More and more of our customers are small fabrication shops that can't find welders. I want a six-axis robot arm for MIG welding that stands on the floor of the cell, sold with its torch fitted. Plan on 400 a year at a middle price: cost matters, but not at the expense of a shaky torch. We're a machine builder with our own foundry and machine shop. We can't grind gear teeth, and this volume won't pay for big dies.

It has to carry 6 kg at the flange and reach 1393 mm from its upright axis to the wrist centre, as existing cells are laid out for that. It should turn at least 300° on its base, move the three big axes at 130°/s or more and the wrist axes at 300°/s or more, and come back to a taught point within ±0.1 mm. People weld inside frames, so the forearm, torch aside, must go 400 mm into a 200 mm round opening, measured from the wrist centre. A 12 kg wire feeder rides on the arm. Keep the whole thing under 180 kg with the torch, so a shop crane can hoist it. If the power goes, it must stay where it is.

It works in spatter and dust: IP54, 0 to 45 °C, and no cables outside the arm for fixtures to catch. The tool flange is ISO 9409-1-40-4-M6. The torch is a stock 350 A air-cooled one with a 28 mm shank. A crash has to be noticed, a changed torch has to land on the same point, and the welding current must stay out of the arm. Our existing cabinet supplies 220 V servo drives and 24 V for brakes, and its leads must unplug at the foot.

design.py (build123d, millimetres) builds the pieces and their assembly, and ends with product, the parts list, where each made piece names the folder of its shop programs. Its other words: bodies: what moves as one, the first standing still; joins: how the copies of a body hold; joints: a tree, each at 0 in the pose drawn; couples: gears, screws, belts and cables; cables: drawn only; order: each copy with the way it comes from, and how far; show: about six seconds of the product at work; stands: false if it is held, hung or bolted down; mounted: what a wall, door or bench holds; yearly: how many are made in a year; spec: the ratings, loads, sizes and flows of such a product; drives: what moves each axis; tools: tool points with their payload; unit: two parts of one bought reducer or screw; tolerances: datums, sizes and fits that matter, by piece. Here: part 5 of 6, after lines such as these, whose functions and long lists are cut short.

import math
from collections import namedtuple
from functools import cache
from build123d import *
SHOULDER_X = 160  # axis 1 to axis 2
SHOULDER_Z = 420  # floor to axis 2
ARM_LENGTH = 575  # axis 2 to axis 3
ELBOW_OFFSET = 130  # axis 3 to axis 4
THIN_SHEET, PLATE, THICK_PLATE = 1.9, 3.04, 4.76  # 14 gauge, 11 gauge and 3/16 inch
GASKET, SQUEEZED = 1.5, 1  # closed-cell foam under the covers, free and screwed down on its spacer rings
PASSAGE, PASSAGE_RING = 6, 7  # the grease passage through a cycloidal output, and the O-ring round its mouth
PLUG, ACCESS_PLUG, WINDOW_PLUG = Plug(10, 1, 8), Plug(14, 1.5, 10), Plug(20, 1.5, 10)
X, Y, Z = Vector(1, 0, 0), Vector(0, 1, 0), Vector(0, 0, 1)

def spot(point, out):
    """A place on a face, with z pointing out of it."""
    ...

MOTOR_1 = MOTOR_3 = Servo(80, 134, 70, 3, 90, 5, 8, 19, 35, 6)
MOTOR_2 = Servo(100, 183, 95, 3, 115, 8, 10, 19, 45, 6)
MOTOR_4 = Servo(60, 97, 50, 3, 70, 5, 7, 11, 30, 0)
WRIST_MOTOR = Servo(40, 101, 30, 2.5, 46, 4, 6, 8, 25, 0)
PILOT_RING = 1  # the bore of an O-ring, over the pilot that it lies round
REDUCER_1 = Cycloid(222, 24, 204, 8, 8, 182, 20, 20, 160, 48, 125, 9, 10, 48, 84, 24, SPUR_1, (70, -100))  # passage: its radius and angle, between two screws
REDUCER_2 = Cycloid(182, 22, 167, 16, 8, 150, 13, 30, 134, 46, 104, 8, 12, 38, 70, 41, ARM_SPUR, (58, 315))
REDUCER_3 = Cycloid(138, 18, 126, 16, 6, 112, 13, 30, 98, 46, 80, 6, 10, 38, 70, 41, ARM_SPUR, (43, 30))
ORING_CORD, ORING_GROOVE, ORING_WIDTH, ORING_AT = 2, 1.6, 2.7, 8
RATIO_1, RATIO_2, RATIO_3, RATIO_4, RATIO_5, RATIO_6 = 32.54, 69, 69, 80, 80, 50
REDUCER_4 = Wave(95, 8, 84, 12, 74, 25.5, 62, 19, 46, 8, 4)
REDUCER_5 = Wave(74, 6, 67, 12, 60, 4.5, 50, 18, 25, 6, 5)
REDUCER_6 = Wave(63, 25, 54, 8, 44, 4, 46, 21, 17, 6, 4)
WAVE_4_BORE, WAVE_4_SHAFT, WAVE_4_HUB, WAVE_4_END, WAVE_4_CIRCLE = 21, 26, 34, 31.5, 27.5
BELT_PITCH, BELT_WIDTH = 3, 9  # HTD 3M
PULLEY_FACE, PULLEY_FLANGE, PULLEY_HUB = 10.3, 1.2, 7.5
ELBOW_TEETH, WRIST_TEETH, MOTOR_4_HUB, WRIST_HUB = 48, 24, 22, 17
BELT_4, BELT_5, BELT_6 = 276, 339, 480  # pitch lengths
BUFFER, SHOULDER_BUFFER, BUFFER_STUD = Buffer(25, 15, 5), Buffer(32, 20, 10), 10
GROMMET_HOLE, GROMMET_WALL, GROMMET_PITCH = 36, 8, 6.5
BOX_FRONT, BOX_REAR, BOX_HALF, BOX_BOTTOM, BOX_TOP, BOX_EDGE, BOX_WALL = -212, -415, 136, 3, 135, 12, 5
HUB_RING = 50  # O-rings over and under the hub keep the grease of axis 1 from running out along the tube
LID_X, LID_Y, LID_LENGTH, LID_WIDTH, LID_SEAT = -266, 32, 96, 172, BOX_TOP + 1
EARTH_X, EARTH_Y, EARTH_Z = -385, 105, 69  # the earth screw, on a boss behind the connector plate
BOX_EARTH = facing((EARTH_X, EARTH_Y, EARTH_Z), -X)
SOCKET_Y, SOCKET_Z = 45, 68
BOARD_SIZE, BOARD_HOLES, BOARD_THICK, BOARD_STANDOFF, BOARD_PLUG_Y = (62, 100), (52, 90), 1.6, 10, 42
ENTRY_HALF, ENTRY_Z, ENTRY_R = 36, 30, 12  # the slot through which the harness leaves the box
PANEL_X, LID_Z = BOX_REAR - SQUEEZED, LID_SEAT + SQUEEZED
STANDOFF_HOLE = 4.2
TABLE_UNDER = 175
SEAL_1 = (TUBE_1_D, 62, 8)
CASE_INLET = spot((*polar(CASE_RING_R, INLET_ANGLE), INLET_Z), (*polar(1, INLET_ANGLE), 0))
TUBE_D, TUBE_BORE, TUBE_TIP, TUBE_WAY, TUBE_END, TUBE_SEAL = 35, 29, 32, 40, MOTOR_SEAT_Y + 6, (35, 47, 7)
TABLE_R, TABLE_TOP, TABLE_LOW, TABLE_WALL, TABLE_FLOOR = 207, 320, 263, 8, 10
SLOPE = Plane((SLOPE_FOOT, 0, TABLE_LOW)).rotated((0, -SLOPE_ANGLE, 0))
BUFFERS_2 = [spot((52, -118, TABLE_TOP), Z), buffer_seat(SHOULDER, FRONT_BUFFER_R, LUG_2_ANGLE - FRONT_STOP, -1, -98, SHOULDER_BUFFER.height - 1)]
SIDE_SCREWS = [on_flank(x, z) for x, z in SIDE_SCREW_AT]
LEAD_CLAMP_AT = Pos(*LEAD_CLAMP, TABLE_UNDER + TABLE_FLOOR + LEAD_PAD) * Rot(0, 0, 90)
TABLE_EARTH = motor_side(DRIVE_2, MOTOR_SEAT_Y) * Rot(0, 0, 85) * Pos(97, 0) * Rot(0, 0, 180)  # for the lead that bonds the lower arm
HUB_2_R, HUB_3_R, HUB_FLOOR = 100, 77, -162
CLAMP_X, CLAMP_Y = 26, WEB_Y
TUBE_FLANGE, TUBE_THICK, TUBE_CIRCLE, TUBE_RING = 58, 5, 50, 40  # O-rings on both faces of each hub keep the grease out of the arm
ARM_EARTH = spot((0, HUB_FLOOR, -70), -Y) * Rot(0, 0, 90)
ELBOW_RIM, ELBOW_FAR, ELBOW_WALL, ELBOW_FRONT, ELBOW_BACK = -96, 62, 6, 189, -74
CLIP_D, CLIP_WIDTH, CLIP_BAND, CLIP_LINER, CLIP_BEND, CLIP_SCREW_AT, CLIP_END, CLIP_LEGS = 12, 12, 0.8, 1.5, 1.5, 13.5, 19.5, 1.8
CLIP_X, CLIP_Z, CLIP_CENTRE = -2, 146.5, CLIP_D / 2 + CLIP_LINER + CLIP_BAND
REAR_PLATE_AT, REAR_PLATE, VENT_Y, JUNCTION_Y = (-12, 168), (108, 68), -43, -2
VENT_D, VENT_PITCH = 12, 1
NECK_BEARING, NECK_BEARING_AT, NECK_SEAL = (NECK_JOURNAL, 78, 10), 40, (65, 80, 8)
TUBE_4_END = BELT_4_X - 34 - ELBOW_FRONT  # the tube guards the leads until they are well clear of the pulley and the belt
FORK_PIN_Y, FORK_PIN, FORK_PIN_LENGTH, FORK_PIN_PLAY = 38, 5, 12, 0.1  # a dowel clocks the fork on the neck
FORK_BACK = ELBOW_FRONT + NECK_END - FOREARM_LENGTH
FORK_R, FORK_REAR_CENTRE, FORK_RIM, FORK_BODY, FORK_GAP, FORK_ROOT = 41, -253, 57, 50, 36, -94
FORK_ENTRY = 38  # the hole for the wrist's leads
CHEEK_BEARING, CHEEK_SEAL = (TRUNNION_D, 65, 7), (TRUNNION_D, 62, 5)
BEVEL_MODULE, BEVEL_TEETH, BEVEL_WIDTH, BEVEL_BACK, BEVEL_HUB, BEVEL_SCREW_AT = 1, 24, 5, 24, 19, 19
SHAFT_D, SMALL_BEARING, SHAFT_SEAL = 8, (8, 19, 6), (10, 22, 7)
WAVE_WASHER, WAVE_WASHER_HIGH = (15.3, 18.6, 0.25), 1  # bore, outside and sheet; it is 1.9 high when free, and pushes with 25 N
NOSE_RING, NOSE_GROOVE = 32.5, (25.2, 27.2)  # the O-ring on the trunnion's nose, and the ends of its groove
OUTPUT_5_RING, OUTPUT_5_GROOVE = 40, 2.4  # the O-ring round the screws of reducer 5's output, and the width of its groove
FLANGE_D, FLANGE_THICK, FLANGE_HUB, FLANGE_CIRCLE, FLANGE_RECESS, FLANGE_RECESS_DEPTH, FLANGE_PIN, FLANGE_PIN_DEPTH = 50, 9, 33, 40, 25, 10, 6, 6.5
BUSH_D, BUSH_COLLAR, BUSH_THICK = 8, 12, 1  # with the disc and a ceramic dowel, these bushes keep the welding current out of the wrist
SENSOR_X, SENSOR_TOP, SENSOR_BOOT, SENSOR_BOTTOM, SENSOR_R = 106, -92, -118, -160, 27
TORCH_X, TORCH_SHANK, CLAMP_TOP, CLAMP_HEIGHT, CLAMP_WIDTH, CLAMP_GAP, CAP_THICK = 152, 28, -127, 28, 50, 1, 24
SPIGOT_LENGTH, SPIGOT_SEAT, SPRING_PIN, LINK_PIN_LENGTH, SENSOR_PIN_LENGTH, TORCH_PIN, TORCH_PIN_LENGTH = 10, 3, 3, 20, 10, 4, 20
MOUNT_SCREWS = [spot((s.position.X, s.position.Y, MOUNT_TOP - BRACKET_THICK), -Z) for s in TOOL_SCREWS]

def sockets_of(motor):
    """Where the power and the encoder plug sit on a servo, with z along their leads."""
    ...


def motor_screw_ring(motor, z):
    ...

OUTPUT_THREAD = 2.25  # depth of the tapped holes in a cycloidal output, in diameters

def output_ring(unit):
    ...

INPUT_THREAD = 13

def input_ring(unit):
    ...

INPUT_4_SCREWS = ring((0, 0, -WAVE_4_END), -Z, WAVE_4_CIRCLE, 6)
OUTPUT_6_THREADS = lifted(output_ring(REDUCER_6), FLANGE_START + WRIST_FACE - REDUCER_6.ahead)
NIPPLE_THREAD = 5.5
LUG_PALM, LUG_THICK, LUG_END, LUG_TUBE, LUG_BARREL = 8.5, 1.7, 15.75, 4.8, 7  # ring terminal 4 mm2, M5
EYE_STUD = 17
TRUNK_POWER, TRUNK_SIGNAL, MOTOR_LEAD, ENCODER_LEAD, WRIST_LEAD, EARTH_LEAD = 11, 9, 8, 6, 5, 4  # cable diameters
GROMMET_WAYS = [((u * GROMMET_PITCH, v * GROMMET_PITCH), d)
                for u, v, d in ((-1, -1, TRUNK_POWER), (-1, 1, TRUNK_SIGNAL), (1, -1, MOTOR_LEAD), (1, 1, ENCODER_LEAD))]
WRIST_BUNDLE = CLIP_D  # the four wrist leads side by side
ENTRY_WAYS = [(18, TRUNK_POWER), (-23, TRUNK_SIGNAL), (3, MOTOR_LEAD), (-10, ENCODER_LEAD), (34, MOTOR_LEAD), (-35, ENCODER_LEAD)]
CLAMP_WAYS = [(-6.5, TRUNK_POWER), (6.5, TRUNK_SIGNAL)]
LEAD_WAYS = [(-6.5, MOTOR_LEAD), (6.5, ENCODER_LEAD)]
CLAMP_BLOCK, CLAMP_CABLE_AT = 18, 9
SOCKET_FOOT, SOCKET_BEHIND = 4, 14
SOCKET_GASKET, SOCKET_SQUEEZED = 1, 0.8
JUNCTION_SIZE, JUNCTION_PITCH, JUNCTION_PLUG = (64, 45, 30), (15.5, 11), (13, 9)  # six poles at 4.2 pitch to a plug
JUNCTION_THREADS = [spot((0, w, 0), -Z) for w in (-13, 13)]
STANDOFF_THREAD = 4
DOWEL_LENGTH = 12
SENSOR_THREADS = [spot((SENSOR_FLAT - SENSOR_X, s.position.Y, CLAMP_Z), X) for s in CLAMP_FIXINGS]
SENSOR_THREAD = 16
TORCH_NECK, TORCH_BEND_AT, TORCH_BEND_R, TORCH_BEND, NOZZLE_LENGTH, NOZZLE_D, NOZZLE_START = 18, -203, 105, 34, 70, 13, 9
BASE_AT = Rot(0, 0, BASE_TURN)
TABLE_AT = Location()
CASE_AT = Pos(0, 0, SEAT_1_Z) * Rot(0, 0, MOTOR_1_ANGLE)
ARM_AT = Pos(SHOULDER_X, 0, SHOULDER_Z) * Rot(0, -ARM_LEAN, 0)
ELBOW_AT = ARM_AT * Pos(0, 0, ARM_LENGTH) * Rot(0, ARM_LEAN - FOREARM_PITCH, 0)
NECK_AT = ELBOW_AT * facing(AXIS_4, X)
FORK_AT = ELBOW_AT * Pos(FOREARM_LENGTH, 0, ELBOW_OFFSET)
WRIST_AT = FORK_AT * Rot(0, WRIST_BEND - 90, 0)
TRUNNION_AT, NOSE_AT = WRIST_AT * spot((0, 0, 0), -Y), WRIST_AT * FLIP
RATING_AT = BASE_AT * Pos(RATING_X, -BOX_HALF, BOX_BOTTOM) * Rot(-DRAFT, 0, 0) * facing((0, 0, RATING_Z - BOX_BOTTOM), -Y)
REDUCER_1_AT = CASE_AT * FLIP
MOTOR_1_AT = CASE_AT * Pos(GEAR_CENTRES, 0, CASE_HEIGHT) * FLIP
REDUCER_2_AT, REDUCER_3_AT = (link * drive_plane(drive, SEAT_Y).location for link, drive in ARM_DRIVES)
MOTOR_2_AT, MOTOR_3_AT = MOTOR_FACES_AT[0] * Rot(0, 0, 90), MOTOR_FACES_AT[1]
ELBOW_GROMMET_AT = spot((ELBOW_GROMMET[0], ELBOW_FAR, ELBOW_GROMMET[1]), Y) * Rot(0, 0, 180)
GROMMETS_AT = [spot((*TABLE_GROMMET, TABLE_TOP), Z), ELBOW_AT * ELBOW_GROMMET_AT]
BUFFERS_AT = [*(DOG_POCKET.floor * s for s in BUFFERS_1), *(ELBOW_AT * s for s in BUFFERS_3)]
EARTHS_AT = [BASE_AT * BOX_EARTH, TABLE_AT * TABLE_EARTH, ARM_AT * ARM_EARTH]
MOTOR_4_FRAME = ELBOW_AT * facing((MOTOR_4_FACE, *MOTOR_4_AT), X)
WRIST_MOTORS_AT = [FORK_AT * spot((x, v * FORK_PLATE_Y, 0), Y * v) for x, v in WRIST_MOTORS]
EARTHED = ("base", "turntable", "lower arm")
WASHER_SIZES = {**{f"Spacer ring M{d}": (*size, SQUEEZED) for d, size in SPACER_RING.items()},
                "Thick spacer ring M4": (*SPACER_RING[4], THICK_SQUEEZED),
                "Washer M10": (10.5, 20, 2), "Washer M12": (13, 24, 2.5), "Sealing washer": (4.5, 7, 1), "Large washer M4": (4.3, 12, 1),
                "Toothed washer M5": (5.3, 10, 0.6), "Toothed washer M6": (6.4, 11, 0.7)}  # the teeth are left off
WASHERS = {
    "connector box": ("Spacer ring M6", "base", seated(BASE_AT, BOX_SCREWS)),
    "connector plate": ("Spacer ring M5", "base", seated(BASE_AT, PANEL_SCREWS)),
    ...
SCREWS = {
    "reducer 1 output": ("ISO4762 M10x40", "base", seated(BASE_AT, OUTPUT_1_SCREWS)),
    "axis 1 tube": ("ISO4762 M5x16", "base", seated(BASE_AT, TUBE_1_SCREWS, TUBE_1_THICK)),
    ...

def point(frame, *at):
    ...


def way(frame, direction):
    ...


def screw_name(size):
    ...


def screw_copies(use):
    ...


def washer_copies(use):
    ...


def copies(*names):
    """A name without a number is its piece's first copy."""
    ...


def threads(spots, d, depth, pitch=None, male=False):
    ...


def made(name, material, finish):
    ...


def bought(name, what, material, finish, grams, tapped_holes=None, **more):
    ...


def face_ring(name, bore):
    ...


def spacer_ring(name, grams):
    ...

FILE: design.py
def servo(name, motor, rating, brake, grams):
    what = (f"AC servo motor {motor.frame} frame, {rating}, with {'keyed shaft, oil seal, ' * bool(motor.key)}"
            f"24 V brake {brake} N m, thermal protector and 17-bit absolute encoder")
    holes = threads(motor_screw_ring(motor, 0), motor.screw, motor.flange) if motor.frame <= 60 else None
    return {**bought(name + " stator", what, "aluminium", "black paint", round(0.75 * grams), holes),
            **bought(name + " rotor", what, "steel", "ground steel", round(0.25 * grams))}


def reducer(name, what, grams, output_holes, input_holes=None, case_finish="blackened steel"):
    return {**bought(name + " case", what, "alloy steel", case_finish, grams[0]),
            **bought(name + " output", what, "alloy steel", "ground steel", grams[1], output_holes),
            **bought(name + " input", what, "alloy steel", "ground steel", grams[2], input_holes)}


def cycloid(k, unit, rating, grams):
    holes, input_holes = threads(output_ring(unit), unit.out_screw, OUTPUT_THREAD * unit.out_screw), threads(input_ring(unit), 5, INPUT_THREAD)
    return {**reducer(f"Reducer {k}", f"hollow cycloidal reducer with main bearing and seal, {rating}", grams, holes, input_holes),
            f"Reducer {k} O-ring": {"bought": f"ORING {unit.body - 2 * ORING_GROOVE:g}x{ORING_CORD}"}}


def thin_bearing(name, size, load, grams):
    what = "thin section bearing {} x {} x {}, radial, clearance C3, ".format(*size) + load
    return {**bought(name + " outer ring", what, "bearing steel", "ground steel", grams[0]),
            **bought(name + " inner ring", what, "bearing steel", "ground steel", grams[1]),
            **bought(name + " balls", what, "steel balls in a brass cage", "brass", grams[2])}


def lip_seal(name, size, grams, kind="AS", compound="NBR"):
    what = "rotary shaft seal {} x {} x {}, type {}, {}".format(*size, kind, compound.lower())
    return bought(name, what, f"rubber {compound}", "black rubber", grams)


def pulley(name, teeth, bore, grams, hub=None, flanged=True):
    holes = threads([spot((hub / 2, 0, PULLEY_HUB / 2), X)], 4, (hub - bore) / 2) if hub else None
    what = f"timing pulley HTD 3M, {teeth} teeth, {BELT_WIDTH} mm belt, bore {bore}, {'two' if flanged else 'no'} flanges"
    what += "" if hub else f", centring recess {WAVE_4_HUB} H7"
    return bought(name, what, "aluminium", "aluminium", grams, holes)


def bump_stop(buffer):
    return f"polyurethane bump stop {buffer.d} x {buffer.height} with M6 stud"


def screw_plug(name, plug, grams):
    what = f"taper screw plug DIN906 M{plug.d}x{plug.pitch}, steel, hexagon socket {plug.d // 2}"
    return bought(name, what, MILD, "blackened steel", grams, threads(ORIGIN, plug.d, plug.length, plug.pitch, True))


def spring_pin(name, length, grams):
    return bought(name, f"slotted spring pin ISO 8752 {SPRING_PIN} x {length}, heavy duty, 6.32 kN", "spring steel", "blackened steel", grams, flexible=True)


def belt(name, length):
    what = f"timing belt round-tooth {BELT_PITCH} mm, {BELT_WIDTH} wide, endless, {length} long, {length // BELT_PITCH} teeth"
    return bought(name, what, "rubber", "black rubber", round(length / 50, 1), flexible=True)


WHITE, BLACK, ZINC, ACETAL = "#e6e9e7 paint", "#1e2026 paint", "zinc steel", "acetal (POM)"
# Lower arm, elbow housing and neck are A356-T6, 165 MPa yield at least: solution treated and aged before machining; this has no step
CAST_ALLOY, BAR_ALLOY, SHEET_ALLOY = "aluminium A356", "aluminium 6061-T6", "aluminium 5052-H32"
MILD, C45, GEAR_STEEL, SHIM_STEEL = "mild steel S235", "steel C45", "case-hardening steel 16MnCr5", "steel DC01"
ORIGIN = [Location()]
GASKETS = [f"{name} gasket" for name in ("Connector box", "Connector plate", "Battery lid", "Arm cover", "Elbow cover", "Elbow rear", "Forearm cover",
                                         "Tail plate", "Rear cover", "Side cover", "Motor hood")]
SHAFT_BEARING = "ball bearing 698-2RZ C3, {} x {} x {}, sealed, 2.24 kN".format(*SMALL_BEARING)
P_CLIP = f"P-clip {CLIP_D} mm, band {CLIP_WIDTH} wide, rubber-lined steel, M5"
SENSOR = "torch collision sensor with rubber boot and pin holes, 24 V switch"
TORCH = f"air-cooled MIG machine torch, 350 A, {TORCH_BEND} degree neck with locating hole, gas nozzle and contact tip"

PIECES = {
    **made("Base", "cast iron", BLACK), **made("Connector box", CAST_ALLOY, BLACK), **made("Connector plate", MILD, BLACK),
    **made("Battery lid", SHEET_ALLOY, "aluminium"),
    **made("Battery board", "FR4", "green"), **made("Rating plate", SHEET_ALLOY, "aluminium"), **made("Stop block", C45, "blackened steel"),
    **made("Axis 1 cable tube", C45, "nickel"),
    **made("Gear case", CAST_ALLOY, "aluminium"), **made("Centre gear", GEAR_STEEL, "ground steel"), **made("Pinion", GEAR_STEEL, "ground steel"),
    **made("Turntable", "ductile iron", WHITE), **made("Stop dog", C45, "blackened steel"), **made("Tail plate", MILD, BLACK),
    **made("Rear cover", SHEET_ALLOY, WHITE),
    **made("Side cover", SHEET_ALLOY, WHITE), **made("Motor hood", "ABS", "#e6e9e7 plastic"),
    **made("Lower arm", CAST_ALLOY, WHITE), **made("Arm cover", CAST_ALLOY, WHITE), **made("Cable tube", C45, "nickel"),
    **made("Arm centre gear", GEAR_STEEL, "ground steel"), **made("Arm pinion", GEAR_STEEL, "ground steel"), **made("Seal sleeve", C45, "ground steel"),
    **made("Elbow housing", CAST_ALLOY, WHITE), **made("Elbow cover", CAST_ALLOY, WHITE), **made("Elbow rear plate", SHEET_ALLOY, WHITE),
    **made("Motor 4 bracket", MILD, ZINC),
    **made("Neck ring", BAR_ALLOY, WHITE), **made("Neck", CAST_ALLOY, WHITE), **made("Axis 4 cable tube", BAR_ALLOY, "aluminium"),
    **made("Fork", CAST_ALLOY, WHITE), **made("Forearm cover", CAST_ALLOY, WHITE), **made("Wrist motor plate", MILD, ZINC),
    **made("Wrist body", CAST_ALLOY, WHITE), **made("Trunnion", C45, "nickel"), **made("Bearing cartridge", BAR_ALLOY, "aluminium"),
    **made("Bevel shaft", C45, "ground steel"), **made("Axis 6 shaft", C45, "ground steel"), **made("Tool flange", C45, "nickel"),
    **made("Insulating disc", ACETAL, "black plastic"), **made("Torch bracket", BAR_ALLOY, "aluminium"), **made("Torch link", BAR_ALLOY, "aluminium"),
    **made("Torch clamp", BAR_ALLOY, "aluminium"), **made("Clamp cap", BAR_ALLOY, "aluminium"), **made("Insulating spigot", ACETAL, "black plastic"),
    **{name: piece for seal in GASKETS for name, piece in made(seal, "foam", "black rubber").items()},
    **made("Trunnion shim", SHIM_STEEL, "steel"), **made("Cartridge shim", SHIM_STEEL, "steel"),
    **made("Short bearing spacer", C45, "steel"), **made("Long bearing spacer", C45, "steel"),
    **servo("Motor 1", MOTOR_1, "1 kW, 3.18 N m, 3000 rpm, 220 V 5.8 A", 3.2, 3500),
    **servo("Motor 2", MOTOR_2, "1.5 kW, 4.8 N m, 3000 rpm, 220 V 8.5 A", 8, 5600),
    **servo("Motor 3", MOTOR_3, "750 W, 2.4 N m, 3000 rpm, 220 V 4.4 A", 3.2, 3200),
    **servo("Motor 4", MOTOR_4, "200 W, 0.64 N m, 3000 rpm, 220 V 1.6 A", 1.27, 1300),
    **servo("Wrist motor", WRIST_MOTOR, "100 W, 0.32 N m, 3000 rpm, 220 V 1.1 A", 0.32, 650),
    **face_ring("Hub", HUB_RING), **face_ring("Motor 1", MOTOR_1.pilot + PILOT_RING), **face_ring("Motor 2", MOTOR_2.pilot + PILOT_RING),
    **face_ring("Motor 3", MOTOR_3.pilot + PILOT_RING), **face_ring("Tube", TUBE_RING), **face_ring("Passage", PASSAGE_RING),
    **face_ring("Trunnion", NOSE_RING), **face_ring("Reducer 5", OUTPUT_5_RING), **face_ring("Reducer 6", REDUCER_6.body + PILOT_RING),
    **cycloid(1, REDUCER_1, f"{RATIO_1} to 1, 490 N m", (6200, 7200, 1200)),
    **cycloid(2, REDUCER_2, f"{RATIO_2} to 1, 412 N m", (2900, 5600, 1200)), **cycloid(3, REDUCER_3, f"{RATIO_3} to 1, 200 N m", (1500, 2500, 1200)),
    **reducer("Reducer 4", f"strain wave reducer, hollow unit 20, {RATIO_4} to 1, 34 N m, bore {WAVE_4_BORE}", (938, 276, 120),
              threads(output_ring(REDUCER_4), 4, 10), threads(INPUT_4_SCREWS, 3, 5)),
    **reducer("Reducer 5", f"strain wave reducer, flat unit 20 with input shaft, {RATIO_5} to 1, 24 N m", (300, 240, 100),
              threads(output_ring(REDUCER_5), 5, 10)),
    **reducer("Reducer 6", f"strain wave reducer, flat unit 17, {RATIO_6} to 1, 11 N m", (260, 140, 70), threads(OUTPUT_6_THREADS, 4, 7.5),
              case_finish="black paint"),
    **pulley("Motor 4 pulley", ELBOW_TEETH, MOTOR_4.shaft, 60, MOTOR_4_HUB), **pulley("Reducer 4 pulley", ELBOW_TEETH, WAVE_4_BORE, 95, flanged=False),
    **pulley("Wrist pulley", WRIST_TEETH, SHAFT_D, 14, WRIST_HUB), **pulley("Plain wrist pulley", WRIST_TEETH, SHAFT_D, 13, WRIST_HUB, flanged=False),
    **belt("Axis 4 belt", BELT_4), **belt("Axis 5 belt", BELT_5), **belt("Axis 6 belt", BELT_6),
    **bought("Bevel gear", f"mitre gear, module {BEVEL_MODULE}, {BEVEL_TEETH} teeth, bore {SHAFT_D}, hardened steel", "hardened steel", "blackened steel", 26,
             threads([spot((BEVEL_HUB / 2, 0, BEVEL_SCREW_AT), X)], 4, (BEVEL_HUB - SHAFT_D) / 2)),
    **thin_bearing("Neck bearing", NECK_BEARING, "11.4 kN", (48.6, 42.7, 11.9)), **thin_bearing("Cheek bearing", CHEEK_BEARING, "6.1 kN", (23.6, 20.7, 6.9)),
    **bought("Shaft bearing outer ring", SHAFT_BEARING, "bearing steel", "ground steel", 5.2),
    **bought("Shaft bearing inner ring", SHAFT_BEARING, "bearing steel", "ground steel", 2),
    **bought("Wave washer", "wave spring washer for a 19 mm bore, {1} x {0} x {2}, 25 N".format(*WAVE_WASHER), "spring steel", "bright steel", 0.17, flexible=True),
    **lip_seal("Bevel shaft seal", SHAFT_SEAL, 5, "A", "FKM"),
    **bought("Grease nipple", "grease nipple M10x1, DIN 71412 A, straight", ZINC, ZINC, 6.1, threads(ORIGIN, PLUG.d, NIPPLE_THREAD, PLUG.pitch, True)),
    **lip_seal("Axis 1 seal", SEAL_1, 18), **lip_seal("Neck seal", NECK_SEAL, 22), **lip_seal("Cheek seal", CHEEK_SEAL, 9), **lip_seal("Tube seal", TUBE_SEAL, 9),
    **bought("Heavy socket", "heavy-duty connector size 10 B, bulkhead housing with 42-pole insert, 10 A 250 V, lever and lid", "aluminium",
             "dark grey paint", 240),
    **bought("Socket gasket", "flange gasket for a heavy-duty connector housing size 10 B", "rubber NBR", "black rubber", 2),
    **bought("Power socket", "heavy-duty connector size 16 B, bulkhead housing with modular insert, 9 poles 40 A and 28 poles 16 A, 400 V, earth, lever and lid",
             "aluminium", "dark grey paint", 330),
    **bought("Power socket gasket", "flange gasket for a heavy-duty connector housing size 16 B", "rubber NBR", "black rubber", 2.5),
    **bought("Junction block", "plug-in distribution block, sixteen 6-pole sockets linked pole for pole in pairs, all keyed, 14 A 400 V", "PA6-GF30",
             "black plastic", 85, threads(JUNCTION_THREADS, 4, 9)),
    **bought("Vent plug", "pressure vent plug M12x1, IP67", "PA6", "black plastic", 4, threads(ORIGIN, VENT_D, 6, VENT_PITCH, True)),
    **bought("Grommet", f"split multi-hole cable grommet for a {GROMMET_HOLE} mm hole", "rubber NBR", "black rubber", 14),
    **bought("Harness grommet", "split cable entry grommet with strain relief, six ways, IP65", "rubber NBR", "black rubber", 32),
    **bought("Wrist grommet", f"split strain relief grommet for a {FORK_ENTRY} mm hole and a {WRIST_BUNDLE} mm bundle", "rubber NBR", "black rubber", 26),
    **bought("Earth lug", "bare ring terminal 4 mm2, M5", "copper, tinned", "tin", 1.5),
    **bought("Insulating bush", f"insulating shoulder bush for M6, {BUSH_D} outside, glass epoxy", "FR4", "#b9b27a plastic", 0.4),
    **bought("Cable clamp", "twin cable clamp block for 11 and 9 mm", "PA6", "black plastic", 13),
    **bought("Lead clamp", "twin cable clamp block for 8 and 6 mm", "PA6", "black plastic", 14),
    **bought("P-clip band", P_CLIP, ZINC, ZINC, 5.9), **bought("P-clip liner", P_CLIP, "rubber", "black rubber", 1.3, flexible=True),
    **bought("Eye bolt", "eye bolt DIN580 M10, 230 kg, steel C15E, zinc-plated", "steel", ZINC, 93, threads(ORIGIN, 10, EYE_STUD, male=True)),
    **bought("Buffer stud", bump_stop(BUFFER), ZINC, ZINC, 10, threads(ORIGIN, 6, BUFFER_STUD, male=True)),
    **bought("Base buffer", bump_stop(BUFFER), "rubber", "black rubber", 7.5), **bought("Elbow buffer", bump_stop(BUFFER), "rubber", "#c9ccc8 rubber", 7.5),
    **bought("Shoulder buffer stud", bump_stop(SHOULDER_BUFFER), ZINC, ZINC, 14, threads(ORIGIN, 6, BUFFER_STUD, male=True)),
    **bought("Shoulder buffer", bump_stop(SHOULDER_BUFFER), "rubber", "#d9b41e rubber", 15),
    **bought("Collision sensor", SENSOR, "aluminium", "aluminium", 420, threads(SENSOR_THREADS, 5, 10) + threads([Pos(0, 0, SENSOR_TOP)], 6, SENSOR_THREAD)),
    **bought("Sensor boot", SENSOR, "rubber", "black rubber", 12),
    **bought("Torch neck", TORCH, "copper in an insulating sleeve", "black plastic", 430), **bought("Gas nozzle", TORCH, "copper", "nickel", 60),
    **bought("Standoff", f"blind press-in standoff M3, {BOARD_STANDOFF} long, {STANDOFF_HOLE} barrel", ZINC, ZINC, 0.9,
             threads([Pos(0, 0, BOARD_STANDOFF)], 3, STANDOFF_THREAD)),
    **bought("Dowel", f"dowel pin {FLANGE_PIN} x {DOWEL_LENGTH}, zirconia", "ceramic", "white plastic", 2),

    "Fork dowel": {"bought": f"ISO2338 {FORK_PIN}x{FORK_PIN_LENGTH}"}, "Torch dowel": {"bought": f"ISO2338 {TORCH_PIN}x{TORCH_PIN_LENGTH}"},
    **spring_pin("Link pin", LINK_PIN_LENGTH, 0.662), **spring_pin("Sensor pin", SENSOR_PIN_LENGTH, 0.326),
    **bought("Large washer M4", "large or penny washer ISO7093 M4, 12 x 1, zinc steel", ZINC, ZINC, 0.77),
    **bought("Toothed washer M5", "serrated lock washer DIN 6798 A 5.3, 10 x 0.6, zinc steel", ZINC, ZINC, 0.25),
    **bought("Toothed washer M6", "serrated lock washer DIN 6798 A 6.4, 11 x 0.7, zinc steel", ZINC, ZINC, 0.33),
    **spacer_ring("Spacer ring M3", 0.06), **spacer_ring("Spacer ring M4", 0.19), **spacer_ring("Spacer ring M5", 0.22), **spacer_ring("Spacer ring M6", 0.64),
    **spacer_ring("Thick spacer ring M4", 0.38),
    "Washer M10": {"bought": "ISO7089 M10"}, "Washer M12": {"bought": "ISO7089 M12"},  # 300 HV: they spread the screws' load over the aluminium
    **bought("Sealing washer", "bonded seal M4, 4.5 x 7 x 1, nitrile", ZINC, ZINC, 0.15),
    **{screw_name(size): {"bought": size} for size, _, _ in SCREWS.values() if not size.startswith("DIN906")},
    **screw_plug("Screw plug", PLUG, 3.9), **screw_plug("Screw plug M14", ACCESS_PLUG, 10), **screw_plug("Screw plug M20", WINDOW_PLUG, 20),
}

BUSHES = [f"Insulating bush-{k + 1}" for k in range(len(MOUNT_SCREWS))]
LINKS = {
    "base": [],
    "turntable": ["Turntable", "Gear case", "Reducer 1 case", "Reducer 1 O-ring", "Axis 1 seal", "Motor 1 stator", "Stop dog", "Tail plate", "Rear cover",
                  "Side cover", "Motor hood", "Grommet-1", "Motor 2 stator", "Reducer 2 case", "Reducer 2 O-ring", "Motor 1 O-ring", "Motor 2 O-ring",
                  "Tube seal-1", "Earth lug-2", "Grease nipple", "Lead clamp", "Tail plate gasket", "Rear cover gasket", "Side cover gasket", "Motor hood gasket",
                  *(f"{name}-{k}" for name in ("Eye bolt", "Buffer stud", "Base buffer", "Shoulder buffer stud", "Shoulder buffer") for k in (1, 2))],
    "centre gear 1": ["Centre gear", "Reducer 1 input"],
    "rotor 1": ["Motor 1 rotor", "Pinion"],
    "centre gear 2": ["Arm centre gear-1", "Reducer 2 input"],
    "rotor 2": ["Motor 2 rotor", "Arm pinion-1"],
    "lower arm": ["Lower arm", "Arm cover", "Arm cover gasket", "Reducer 2 output", "Reducer 3 output", "Earth lug-3", "Passage O-ring-2", "Passage O-ring-3",
                  *(f"{name}-{k}" for name in ("Cable tube", "Cable clamp") for k in (1, 2)), *(f"Tube O-ring-{k}" for k in (1, 2, 3, 4))],
    "elbow": ["Elbow housing", "Elbow cover", "Elbow cover gasket", "Elbow rear gasket", "Elbow rear plate", "Junction block", "Vent plug", "Grommet-2",
              "Buffer stud-3", "Buffer stud-4", "Elbow buffer-1", "Elbow buffer-2", "Reducer 3 case", "Reducer 3 O-ring", "Motor 3 stator", "Motor 4 bracket",
              "Motor 4 stator", "Axis 4 belt", "Reducer 4 case", "Neck ring", "Neck bearing outer ring", "Neck bearing balls", "Neck seal", "Motor 3 O-ring",
              "Tube seal-2", "Eye bolt-3", "P-clip band", "P-clip liner"],
    "centre gear 3": ["Arm centre gear-2", "Reducer 3 input"],
    "rotor 3": ["Motor 3 rotor", "Arm pinion-2"],
    "rotor 4": ["Motor 4 rotor", "Motor 4 pulley"],
    "wave generator 4": ["Reducer 4 input", "Reducer 4 pulley"],
    "forearm": ["Neck", "Fork", "Reducer 4 output", "Neck bearing inner ring", "Axis 4 cable tube", "Axis 5 belt", "Axis 6 belt", "Reducer 5 case",
                "Cheek bearing outer ring", "Cheek bearing balls", "Cheek seal", "Wrist grommet", "Seal sleeve", "Fork dowel",
                *(f"{name}-{k}" for name in ("Forearm cover", "Forearm cover gasket", "Wrist motor plate", "Wrist motor stator") for k in (1, 2))],
    "rotor 5": ["Wrist motor rotor-1", "Wrist pulley-1"],
    "rotor 6": ["Wrist motor rotor-2", "Wrist pulley-2"],
    "wave generator 5": ["Reducer 5 input", "Plain wrist pulley-1"],
    "wrist": ["Wrist body", "Trunnion", "Bearing cartridge", "Reducer 5 output", "Cheek bearing inner ring", "Reducer 6 case", "Trunnion shim", "Cartridge shim",
              "Wave washer-1", "Wave washer-2", "Bevel shaft seal", "Trunnion O-ring", "Reducer 5 O-ring", "Reducer 6 O-ring",
              *(f"Shaft bearing outer ring-{k}" for k in (1, 2, 3, 4))],
    "bevel shaft": ["Bevel shaft", "Bevel gear-1", "Plain wrist pulley-2", "Shaft bearing inner ring-1", "Shaft bearing inner ring-2", "Short bearing spacer"],
    "wave generator 6": ["Axis 6 shaft", "Bevel gear-2", "Reducer 6 input", "Shaft bearing inner ring-3", "Shaft bearing inner ring-4", "Long bearing spacer"],
    "flange": ["Tool flange", "Reducer 6 output", "Dowel", "Insulating disc", "Torch bracket", "Torch link", "Collision sensor", "Sensor boot", "Torch clamp",
               "Clamp cap", "Torch neck", "Gas nozzle", "Insulating spigot", "Torch dowel", "Link pin-1", "Link pin-2", "Sensor pin-1", "Sensor pin-2",
               *BUSHES],
}


def hinge(name, on, moves, frame, axis=Z, span=None, posed=0):
    """span: the range from the axis's own zero; posed: where it stands as drawn."""
    return {"name": name, "type": "hinge", "on": on, "moves": moves, "at": point(frame, 0, 0, 0), "axis": way(frame, axis),
            **({"range": [v - posed for v in span]} if span else {})}


def put(frame, direction, travel, *names):
    return {"put": copies(*names), "from": way(frame, direction), "travel": travel}


def first(*names):
    return {"put": copies(*names)}


def drive_in(*uses, depth=0):
    """One step for each way from which these screws come."""
    steps = {}
    for use in uses:
        size, _, places = SCREWS[use]
        for name, place in zip(screw_copies(use), places):
            steps.setdefault(tuple(way(place, Z)), {"put": [], "from": way(place, Z), "travel": int(size.split("x")[1]) + 2 + depth})["put"].append(name)
    return list(steps.values())


def lay_on(*uses, depth=0):
    """One step for each way from which these washers come."""
    steps = {}
    for use in uses:
        for name, place in zip(washer_copies(use), WASHERS[use][2]):
            steps.setdefault(tuple(way(place, Z)), {"put": [], "from": way(place, Z), "travel": 5 + depth})["put"].append(name)
    return list(steps.values())


def from_the_rear(step):
    """The same step, for what comes in under the arm."""
    return {"put": step["put"], "path": [[round(step["travel"] * c, 3) for c in step["from"]], way(TABLE_AT, X * -400)]}


def group(name, *steps):
    return {"group": name, "steps": list(steps)}


def rings(k):
    return f"Shaft bearing outer ring-{k}", f"Shaft bearing inner ring-{k}"


def unit(k):
    return f"Reducer {k} case", f"Reducer {k} output", f"Reducer {k} input"


def bearing(name):
    return f"{name} outer ring", f"{name} balls", f"{name} inner ring"


def geared(k, frame, gear):
    return group(f"reducer {k}", first(*unit(k)), put(frame, -Z, 35, f"Reducer {k} O-ring"), put(frame, -Z, 10, gear), *drive_in(f"centre gear {k}"))


def motor_on(k, frame, motor, pinion, travel):
    return (group(f"drive {k}", first(f"Motor {k} stator", f"Motor {k} rotor"), put(frame, Z, 45, pinion), *drive_in(f"pinion {k}")),
            put(frame, -Z, travel, f"Motor {k} O-ring"), put(frame, -Z, travel + 30, f"@drive {k}"), *drive_in(f"motor {k}", depth=motor.length))


def earth(k):
    use = f"{EARTHED[k - 1]} earth"
    return *lay_on(use), put(EARTHS_AT[k - 1], Z, 10, f"Earth lug-{k}"), *drive_in(use)


def wrist_drive(k, frame):
    return (group(f"drive {k + 4}", first(f"Wrist motor stator-{k}", f"Wrist motor rotor-{k}"), put(frame, Z, 30, f"Wrist motor plate-{k}"),
                  *drive_in(f"motor {k + 4}"),
                  put(frame, Z, 25, f"Wrist pulley-{k}"), *drive_in(f"rotor {k + 4} pulley")),
            put(frame, Z, 120, f"@drive {k + 4}"), *drive_in(f"motor plate {k + 4}"))


def slip_on(name):
    """A belt is endless: it is hooked over the motor's pulley and slid onto the plain one, with the motor back in its slots, not wound."""
    return {"put": copies(name), "in_place": "wound"}


# Anaerobic flange sealant shuts the forearm's metal joints: neck ring to elbow, fork to neck, reducer 5 to fork, and both faces of the trunnion's shim
# Each grease room is filled from its inlet until clean grease leaves its outlet; this has no step
ORDER = [
    geared(1, REDUCER_1_AT, "Centre gear"),
    group("gear case", first("Gear case"), put(TABLE_AT, Z, 12, "Axis 1 seal"), put(TABLE_AT, -Z, 45, "@reducer 1"), *drive_in("reducer 1"),
          put(CASE_AT * CASE_INLET, Z, 10, "Grease nipple")),
    group("turntable", first("Turntable"), put(TABLE_AT, -Z, 20, "@gear case"), *drive_in("gear case"), put(TABLE_AT, -Z, 20, "Stop dog"),
          *drive_in("stop dog"), *(put(BUFFERS_AT[k - 1], Z, 12, f"Buffer stud-{k}", f"Base buffer-{k}") for k in (1, 2))),
    group("pedestal", first("Base"), put(TABLE_AT, Z, 10, "Hub O-ring-1", "Passage O-ring-1"), put(TABLE_AT, Z, 110, "@turntable"), *drive_in("reducer 1 output"),
          put(TABLE_AT, -Z, 10, "Hub O-ring-2"), put(TABLE_AT, -Z, 190, "Axis 1 cable tube"), *drive_in("axis 1 tube")),
    first("@pedestal"), put(BASE_AT, X, 20, "Stop block"), *drive_in("stop block", "base plugs", "base windows", "base outlet"),
    *motor_on(1, MOTOR_1_AT, MOTOR_1, "Pinion", 160),
    geared(2, REDUCER_2_AT, "Arm centre gear-1"), put(TABLE_AT, -Y, 85, "@reducer 2"), *drive_in("reducer 2"), *earth(2),
    *motor_on(2, MOTOR_2_AT, MOTOR_2, "Arm pinion-1", 55), *drive_in("shoulder plugs"),
    *(put(BUFFERS_2[k - 1], Z, 12, f"Shoulder buffer stud-{k}", f"Shoulder buffer-{k}") for k in (1, 2)), put(TABLE_AT, Z, 20, "Eye bolt-1", "Eye bolt-2"),
    group("lower arm", first("Lower arm"), put(ARM_AT, Y, 30, "Tube O-ring-1", "Tube O-ring-3", "Passage O-ring-2", "Passage O-ring-3"),
          *drive_in("arm plugs"), *earth(3)),
    put(ARM_AT, -Y, 70, "@lower arm"), *lay_on("reducer 2 output"), *drive_in("reducer 2 output"),
    geared(3, REDUCER_3_AT, "Arm centre gear-2"),
    group("reducer 4", first(*unit(4)), put(NECK_AT, -Z, 10, "Reducer 4 pulley"), *drive_in("input 4 pulley")),
    group("drive 4", first("Motor 4 stator", "Motor 4 rotor"), put(NECK_AT, Z, 70, "Motor 4 bracket"), *drive_in("motor 4"),
          put(NECK_AT, Z, 28, "Motor 4 pulley"), *drive_in("motor 4 pulley")),
    group("neck ring", first("Neck ring"), put(NECK_AT, Z, 22, *bearing("Neck bearing")), put(NECK_AT, Z, 12, "Neck seal")),
    group("rear plate", first("Elbow rear plate"), put(ELBOW_AT, X, 10, "Junction block"), *lay_on("junction block"), *drive_in("junction block"),
          put(ELBOW_AT, -X, 10, "Vent plug")),
    # Each bearing is pressed by the ring that is tight: the neck's goes into its ring first, and both go onto the neck by a tube on the inner ring
    group("neck", first("Neck"), put(NECK_AT, -Z, 50, "Seal sleeve"), put(NECK_AT, -Z, 70, "@neck ring"), put(NECK_AT, Z, 265, "Axis 4 cable tube"),
          put(NECK_AT, Z, 10, "Fork dowel")),
    group("elbow", first("Elbow housing"), put(ELBOW_AT, -Y, 65, "@reducer 3"), *drive_in("reducer 3"), *motor_on(3, MOTOR_3_AT, MOTOR_3, "Arm pinion-2", 30),
          *drive_in("elbow plugs"), *(put(BUFFERS_AT[k - 1], Z, 12, f"Buffer stud-{k}", f"Elbow buffer-{k - 2}") for k in (3, 4)),
          put(ELBOW_AT, Y, 20, "Eye bolt-3"), put(NECK_AT, Z, 80, "@reducer 4"), *drive_in("reducer 4"), put(ELBOW_AT, -Y, 90, "@drive 4"),
          *drive_in("motor bracket"), slip_on("Axis 4 belt"), put(NECK_AT, Z, 165, "@neck"), *drive_in("neck ring", "neck")),
    put(ARM_AT, Y, 90, "@elbow"), *lay_on("reducer 3 output"), *drive_in("reducer 3 output"),
    put(ARM_AT, -Y, 55, "Tube O-ring-2", "Tube O-ring-4"), put(ARM_AT, -Y, 200, "Cable tube-1", "Cable tube-2"), *drive_in("cable tubes"),
    put(ARM_AT, Y, 15, "Tube seal-1", "Tube seal-2"),
    put(NECK_AT, Z, 10, "Fork"), *drive_in("fork", depth=FORK_ROOT - FORK_BACK), *drive_in("fork plugs"), put(FORK_AT, -Y, 22, "Cheek seal"),
    group("wrist body", first("Wrist body"), put(WRIST_AT, Y, 10, "Reducer 5 O-ring"), *drive_in("wrist ports")),
    put(FORK_AT, X, 100, "@wrist body"), put(FORK_AT, Y, 32, *unit(5)), *drive_in("reducer 5", "reducer 5 output"),
    # A wrist shaft gets its outer bearing, spacer and wave washer, then its housing; the inner bearing is pressed by its inner ring up to the spacer.
    # Each shim is picked to bring the gear's back within 0.04 of its mounting distance, and the mesh is checked for 0.03 to 0.1 of backlash.
    group("cartridge", first("Axis 6 shaft"), put(NOSE_AT, -Z, 60, *rings(4)), put(NOSE_AT, -Z, 60, "Long bearing spacer", "Wave washer-2"),
          put(NOSE_AT, -Z, 60, "Bearing cartridge"), put(NOSE_AT, -Z, 22, *rings(3)), put(NOSE_AT, -Z, 16, "Bevel gear-2"), *drive_in("wave generator 6 gear"),
          put(NOSE_AT, -Z, 60, "Cartridge shim")),
    put(NOSE_AT, Z, 70, "@cartridge"), *drive_in("cartridge"),
    group("cheek bearing", first("Trunnion"), put(TRUNNION_AT, -Z, 30, *bearing("Cheek bearing"))),
    group("trunnion", first("Bevel shaft"), put(TRUNNION_AT, -Z, 50, *rings(2)), put(TRUNNION_AT, -Z, 50, "Short bearing spacer", "Wave washer-1"),
          put(TRUNNION_AT, -Z, 50, "@cheek bearing"), put(TRUNNION_AT, -Z, 22, *rings(1)), put(TRUNNION_AT, -Z, 16, "Bevel gear-1"), *drive_in("bevel shaft gear"),
          put(TRUNNION_AT, Z, 32, "Bevel shaft seal"), put(TRUNNION_AT, -Z, 25, "Trunnion shim"), put(TRUNNION_AT, -Z, 25, "Trunnion O-ring")),
    put(TRUNNION_AT, Z, 55, "@trunnion"), *drive_in("trunnion"),
    put(NOSE_AT, Z, 10, "Reducer 6 input"), *lay_on("wave generator 6"), *drive_in("wave generator 6"),
    put(NOSE_AT, Z, 15, "Reducer 6 O-ring"), put(NOSE_AT, Z, 18, "Reducer 6 case", "Reducer 6 output"), *drive_in("reducer 6"), put(NOSE_AT, Z, 10, "Tool flange"),
    *drive_in("tool flange"), put(NOSE_AT, Z, 10, "Dowel"),
    put(FORK_AT, Y, 25, "Plain wrist pulley-1"), put(FORK_AT, -Y, 25, "Plain wrist pulley-2"), *drive_in("wave generator 5 pulley", "bevel shaft pulley"),
    # The wrist's leads are drawn through axis 4 from the elbow, motor plugs first; then their grommet is shut round them in the motor bay and pushed home
    {"put": copies("Wrist grommet"), "path": [way(FORK_AT, X * 45), way(FORK_AT, Y * -90)]},
    *wrist_drive(1, WRIST_MOTORS_AT[0]), *wrist_drive(2, WRIST_MOTORS_AT[1]), slip_on("Axis 5 belt"), slip_on("Axis 6 belt"),
    put(ELBOW_AT, -Y, 120, "P-clip band", "P-clip liner"), *drive_in("cable clip", depth=-ELBOW_RIM), put(ELBOW_AT, -X, 10, "Elbow rear gasket"),
    *lay_on("rear plate"), put(ELBOW_AT, -X, 35, "@rear plate"), *drive_in("rear plate"),
    group("battery lid", first("Battery lid"), put(TABLE_AT, Z, 12, *(f"Standoff-{k}" for k in (1, 2, 3, 4))), put(TABLE_AT, -Z, 10, "Battery board"),
          *drive_in("battery board")),
    # The main loom comes crimped and tested, on the inserts of the base's sockets. Its other ends are single 6-pole plugs, which go one by one
    # through the box, the three tubes and the open holes; the split grommets and the clamps are shut round it afterwards.
    group("connector box", first("Connector box"), put(BASE_AT, X, 20, "Harness grommet"), *earth(1),
          put(TABLE_AT, Z, 10, "Battery lid gasket"), *lay_on("battery lid"),
          put(TABLE_AT, Z, 30, "@battery lid"), *drive_in("battery lid"), put(RATING_AT, Z, 10, "Rating plate")),
    put(BASE_AT, -X, 10, "Connector box gasket"), *lay_on("connector box"), put(BASE_AT, -X, 40, "@connector box"),
    *lay_on("box screws", depth=BOX_FRONT - BOX_REAR), *drive_in("connector box", depth=BOX_FRONT - BOX_REAR),
    group("connector plate", first("Connector plate"), put(BASE_AT, -X, 10, "Socket gasket", "Power socket gasket"),
          put(BASE_AT, -X, 20, "Heavy socket", "Power socket"), *drive_in("sockets")),
    put(BASE_AT, -X, 10, "Connector plate gasket"), *lay_on("connector plate"), put(BASE_AT, -X, 20, "@connector plate"), *drive_in("connector plate"),
    put(TABLE_AT, Z, 20, "Grommet-1"), put(ELBOW_AT, Y, 20, "Grommet-2"), put(TABLE_AT, Z, 120, "Lead clamp"), *drive_in("lead clamp", depth=80),
    put(ARM_AT, -Y, 25, "Cable clamp-1", "Cable clamp-2"), *drive_in("cable clamps"),
    put(TABLE_AT, -X, 10, "Tail plate gasket"), put(SLOPE.location, Z, 10, "Rear cover gasket"), put(SIDE_SCREWS[1], Z, 20, "Side cover gasket"),
    put(TABLE_AT, Z, 20, "Motor hood gasket"), *lay_on("tail plate", "rear cover", "side cover", "hood"),
    put(TABLE_AT, -X, 10, "Tail plate"), put(TABLE_AT, Z, 20, "Rear cover"), put(SIDE_SCREWS[1], Z, 20, "Side cover"), put(TABLE_AT, Z, 20, "Motor hood"),
    put(ARM_AT, -Y, 30, "Arm cover gasket", "Elbow cover gasket", "Forearm cover gasket-1"),
    put(FORK_AT, Y, 30, "Forearm cover gasket-2"), *lay_on("arm cover", "elbow cover", "forearm covers"),
    put(ARM_AT, -Y, 30, "Arm cover"), put(ELBOW_AT, -Y, 20, "Elbow cover"),
    put(FORK_AT, -Y, 30, "Forearm cover-1"), put(FORK_AT, Y, 30, "Forearm cover-2"),
    *drive_in("tail plate", "side cover", "hood", "arm cover", "elbow cover", "forearm covers"), *(from_the_rear(step) for step in drive_in("rear cover")),
    put(NOSE_AT, Z, 10, "Insulating spigot"), put(NOSE_AT, Z, 10, "Insulating disc"), put(NOSE_AT, Z, 10, "Torch bracket"), put(NOSE_AT, Z, 10, *BUSHES),
    *drive_in("torch bracket"), put(WRIST_AT, -Y, 20, "Torch link"), put(WRIST_AT, -Y, 25, "Link pin-1", "Link pin-2"), *drive_in("torch link"),
    put(NOSE_AT, Z, 10, "Sensor pin-1", "Sensor pin-2"), put(NOSE_AT, Z, 20, "Collision sensor", "Sensor boot"), *drive_in("sensor"),
    group("torch clamp", first("Torch clamp"), put(WRIST_AT, X, 25, "Torch dowel")), put(WRIST_AT, X, 20, "@torch clamp"), *drive_in("torch clamp"),
    put(WRIST_AT, X, 30, "Torch neck", "Gas nozzle"), put(WRIST_AT, X, 20, "Clamp cap"), *drive_in("clamp cap"),
]


def run(body, frame, d, *path):
    """The points of a cable that is tied to one body: straight legs, with each corner rounded."""
    path = [Vector(p) for p in path]
    legs = [(b - a).normalized() for a, b in zip(path, path[1:])]
    stations = [(path[0], legs[0])]
    for corner, arrive, leave in zip(path[1:], legs, legs[1:]):
        back = CABLE_BEND * d * math.tan(math.radians(arrive.get_angle(leave)) / 2)
        stations += [(corner - arrive * back, arrive), (corner + leave * back, leave)]
    return [[body, point(frame, *at), way(frame, heading)] for at, heading in [*stations, (path[-1], legs[-1])]]


def cable(d, *runs, finish="black rubber"):
    return {"d": d, "finish": finish, "through": [station for body, frame, path in runs for station in run(body, frame, d, *path)]}


def plug_of(link, frame, motor, k):
    """Where lead k leaves a motor, in the frame of its link."""
    return (link.inverse() * frame * sockets_of(motor)[k]).position


SOCKET_BACK = PANEL_X - THICK_PLATE - SOCKET_SQUEEZED + SOCKET_BEHIND


def from_socket(k, z, low, x, y):
    """From a socket at the base, through way k of the harness grommet, under the deck and into the tube of axis 1."""
    start, entry = (SOCKET_BACK, math.copysign(SOCKET_Y, ENTRY_WAYS[k][0]), z), (ENTRY_WAYS[k][0], ENTRY_Z)
    return "base", BASE_AT, [start, (-360, *start[1:]), (-260, *entry), (-170, *entry), (-75, y, low), (x, y, low), (x, y, 60)]


def to_grommet(x, y, z, k):
    """From the tube of axis 1, round motor 1 and up through way k of the grommet."""
    u, v, _ = (GROMMETS_AT[0] * Pos(*GROMMET_WAYS[k][0])).position
    return [(x, y, TABLE_UNDER), (x, y, z + 11), (u - 10, y + 10, z), (u, v, z), (u, v, TABLE_TOP + 15)]


def junction(column, row, reach=0):
    """Rows from below: motor leads, encoder leads, power trunk, signal trunk. Columns: motors 4, 5, 6 and 3."""
    return (ELBOW_BACK - SQUEEZED + JUNCTION_SIZE[2] - 1.5 + reach, JUNCTION_Y + (column - 1.5) * JUNCTION_PITCH[0],
            REAR_PLATE_AT[1] + (row - 1.5) * JUNCTION_PITCH[1])


def elbow_way(k, y):
    x, _, z = (ELBOW_GROMMET_AT * Pos(*GROMMET_WAYS[k][0])).position
    return x, y, z


def trunk(k, x, y, z, out):
    (offset, d), (u, v, _) = CLAMP_WAYS[k], (GROMMETS_AT[0] * Pos(*GROMMET_WAYS[k][0])).position
    level_y, end = CLAMP_Y - CLAMP_CABLE_AT, junction(1.5, 2 + k, TAIL_LENGTH)
    shoulder = [(SHOULDER_X, v, SHOULDER_Z + offset), (SHOULDER_X, TUBE_END, SHOULDER_Z + offset)]
    arm = [(offset, HUB_FLOOR, 0), (offset, level_y, 0), (CLAMP_X + offset, level_y, 110), (CLAMP_X + offset, level_y, 430), (offset, level_y, ARM_LENGTH),
           (offset, HUB_FLOOR, ARM_LENGTH)]
    elbow = [(offset, TUBE_END, 0), (offset, out, 0), elbow_way(k, out), elbow_way(k, end[1]), junction(1.5, 2 + k, TAIL_LENGTH + 8), end]
    return cable(d, from_socket(k, 44, 15, x, y), ("turntable", TABLE_AT, to_grommet(x, y, z, k) + shoulder), ("lower arm", ARM_AT, arm),
                 ("elbow", ELBOW_AT, elbow))


def trunk_tail(k, column):
    """A trunk ends in four tails, each with the 6-pole plug of one axis."""
    start = 1.5 + (column - 1.5) / 8
    path = [junction(start, 2 + k, TAIL_LENGTH), junction(start, 2 + k, TAIL_LENGTH - 7), junction(column, 2 + k, 8), junction(column, 2 + k)]
    return cable(TAIL_D, ("elbow", ELBOW_AT, path))


def motor_1_lead(k, x, y, rear, over):
    """From the tube in a loop to its clamp, and from there over the trunks to the motor."""
    (offset, d), plug = LEAD_WAYS[k], MOTOR_1_AT * sockets_of(MOTOR_1)[k]
    u, v, w = (LEAD_CLAMP_AT * Pos(offset, 0, CLAMP_CABLE_AT)).position
    path = [(x, y, TABLE_UNDER), (x, y, 224), (rear, y, 224), (rear, v, w), (u + 30, v, w), over, (plug * Pos(0, 0, 30)).position, plug.position]
    return cable(d, from_socket(2 + k, 76, 26, x, y), ("turntable", TABLE_AT, path))


def motor_2_lead(k, d, x, y, z, reach):
    plug = MOTOR_2_AT * sockets_of(MOTOR_2)[k]
    way_in = to_grommet(x, y, z, 2 + k)
    return cable(d, from_socket(4 + k, 60, 22, x, y),
                 ("turntable", TABLE_AT, [*way_in[:-1], (*way_in[-1][:2], TABLE_TOP + 24), (plug * Pos(0, 0, reach)).position, plug.position]))


def motor_3_lead(k, d, out, rise):
    plug, end = plug_of(ELBOW_AT, MOTOR_3_AT, MOTOR_3, k), junction(3, k)
    path = [end, junction(3, k, 25), elbow_way(2 + k, end[1]), elbow_way(2 + k, out), (60 - 20 * k, out, 100), plug + Z * rise, plug]
    return cable(d, ("elbow", ELBOW_AT, path))


def motor_4_lead(k, d, z):
    plug, turn = plug_of(ELBOW_AT, MOTOR_4_FRAME, MOTOR_4, k), junction(0, k, 42 - 14 * k)
    return cable(d, ("elbow", ELBOW_AT, [junction(0, k), turn, (turn[0], plug.Y, z), (plug.X, plug.Y, z), plug]))


def wrist_lead(motor, k, y, z):
    plug = plug_of(FORK_AT, WRIST_MOTORS_AT[motor], WRIST_MOTOR, k)
    over = math.copysign(25.5, plug.Z)
    socket, gripped = (1 + motor, k), (math.copysign(WRIST_LEAD / 2, y), CLIP_Z + math.copysign(WRIST_LEAD / 2, z))
    elbow = [junction(*socket), junction(*socket, 6), (CLIP_X - 13, *gripped), (CLIP_X + 13, *gripped),
             (70, y, ELBOW_OFFSET + z), (ELBOW_FRONT + TUBE_4_END - 5, y, ELBOW_OFFSET + z)]
    return cable(WRIST_LEAD, ("elbow", ELBOW_AT, elbow),
                 ("forearm", FORK_AT, [(FORK_BACK - 10, y, z), (FORK_BACK + 23, y, z), (-254.5, plug.Y, over), (plug.X, plug.Y, over), plug]))


CABLE_BEND, QUAD = 3.3, WRIST_LEAD / 2  # bend radius in diameters; the four wrist leads about axis 4
TAIL_D, TAIL_LENGTH = 4, 45
BATTERY_PLUG = (LID_X, LID_Y - BOARD_PLUG_Y, LID_Z + THIN_SHEET - BOARD_STANDOFF - BOARD_THICK)
LUG_MOUTH = Pos(LUG_END, 0, WASHER_SIZES["Toothed washer M5"][2] + LUG_TUBE / 2)
BOX_LUG, TABLE_LUG, ARM_LUG = ((place * LUG_MOUTH).position for place in (BOX_EARTH, TABLE_EARTH, ARM_EARTH))
BOND_R = 9  # the bonding lead is tied to the trunks at both ends of the tube of axis 2; the ties are left off
CABLES = [
    trunk(0, 10, 5, 217, 140), trunk(1, 8, -8, 206, 154), *(trunk_tail(k, column) for k in (0, 1) for column in range(4)),
    motor_1_lead(0, -11, 4, -120, (40, -55, 260)), motor_1_lead(1, -10, -7, -106, (30, -45, 290)), motor_2_lead(0, MOTOR_LEAD, -1, 12, 265, 50),
    motor_2_lead(1, ENCODER_LEAD, -3, -14.5, 253, 50),
    motor_3_lead(0, MOTOR_LEAD, 104, 40), motor_3_lead(1, ENCODER_LEAD, 116, 40), motor_4_lead(0, ENCODER_LEAD, 215), motor_4_lead(1, WRIST_LEAD, 207),
    wrist_lead(0, 0, -QUAD, -QUAD), wrist_lead(0, 1, -QUAD, QUAD), wrist_lead(1, 0, QUAD, -QUAD), wrist_lead(1, 1, QUAD, QUAD),
    cable(4, ("base", BASE_AT, [BATTERY_PLUG, (*BATTERY_PLUG[:2], 92), (LID_X, -105, 92), (-360, -105, 92), (-360, -SOCKET_Y, 92),
                                (SOCKET_BACK, -SOCKET_Y, 92)])),  # its loop lets the lid be lifted off with the board
    cable(EARTH_LEAD, ("base", BASE_AT, [BOX_LUG, (BOX_LUG.X, 74, EARTH_Z), (-345, 74, 100), (-345, SOCKET_Y, 100), (SOCKET_BACK, SOCKET_Y, 100)]),
          finish="green plastic"),
    cable(EARTH_LEAD, ("turntable", TABLE_AT, [TABLE_LUG, (TABLE_EARTH * LUG_MOUTH * Pos(6, 0)).position, (SHOULDER_X + BOND_R, 30, SHOULDER_Z),
                                               (SHOULDER_X + BOND_R, TUBE_END, SHOULDER_Z)]),
          ("lower arm", ARM_AT, [(0, HUB_FLOOR, -BOND_R), (0, -205, -BOND_R), ARM_LUG + Z * 8, ARM_LUG]), finish="green plastic"),
    cable(3, ("flange", WRIST_AT, [(SENSOR_X, SENSOR_R, -148), (SENSOR_X, 40, -148), (TORCH_X, 40, -161), (TORCH_X, TORCH_SHANK / 2, -161)])),
]
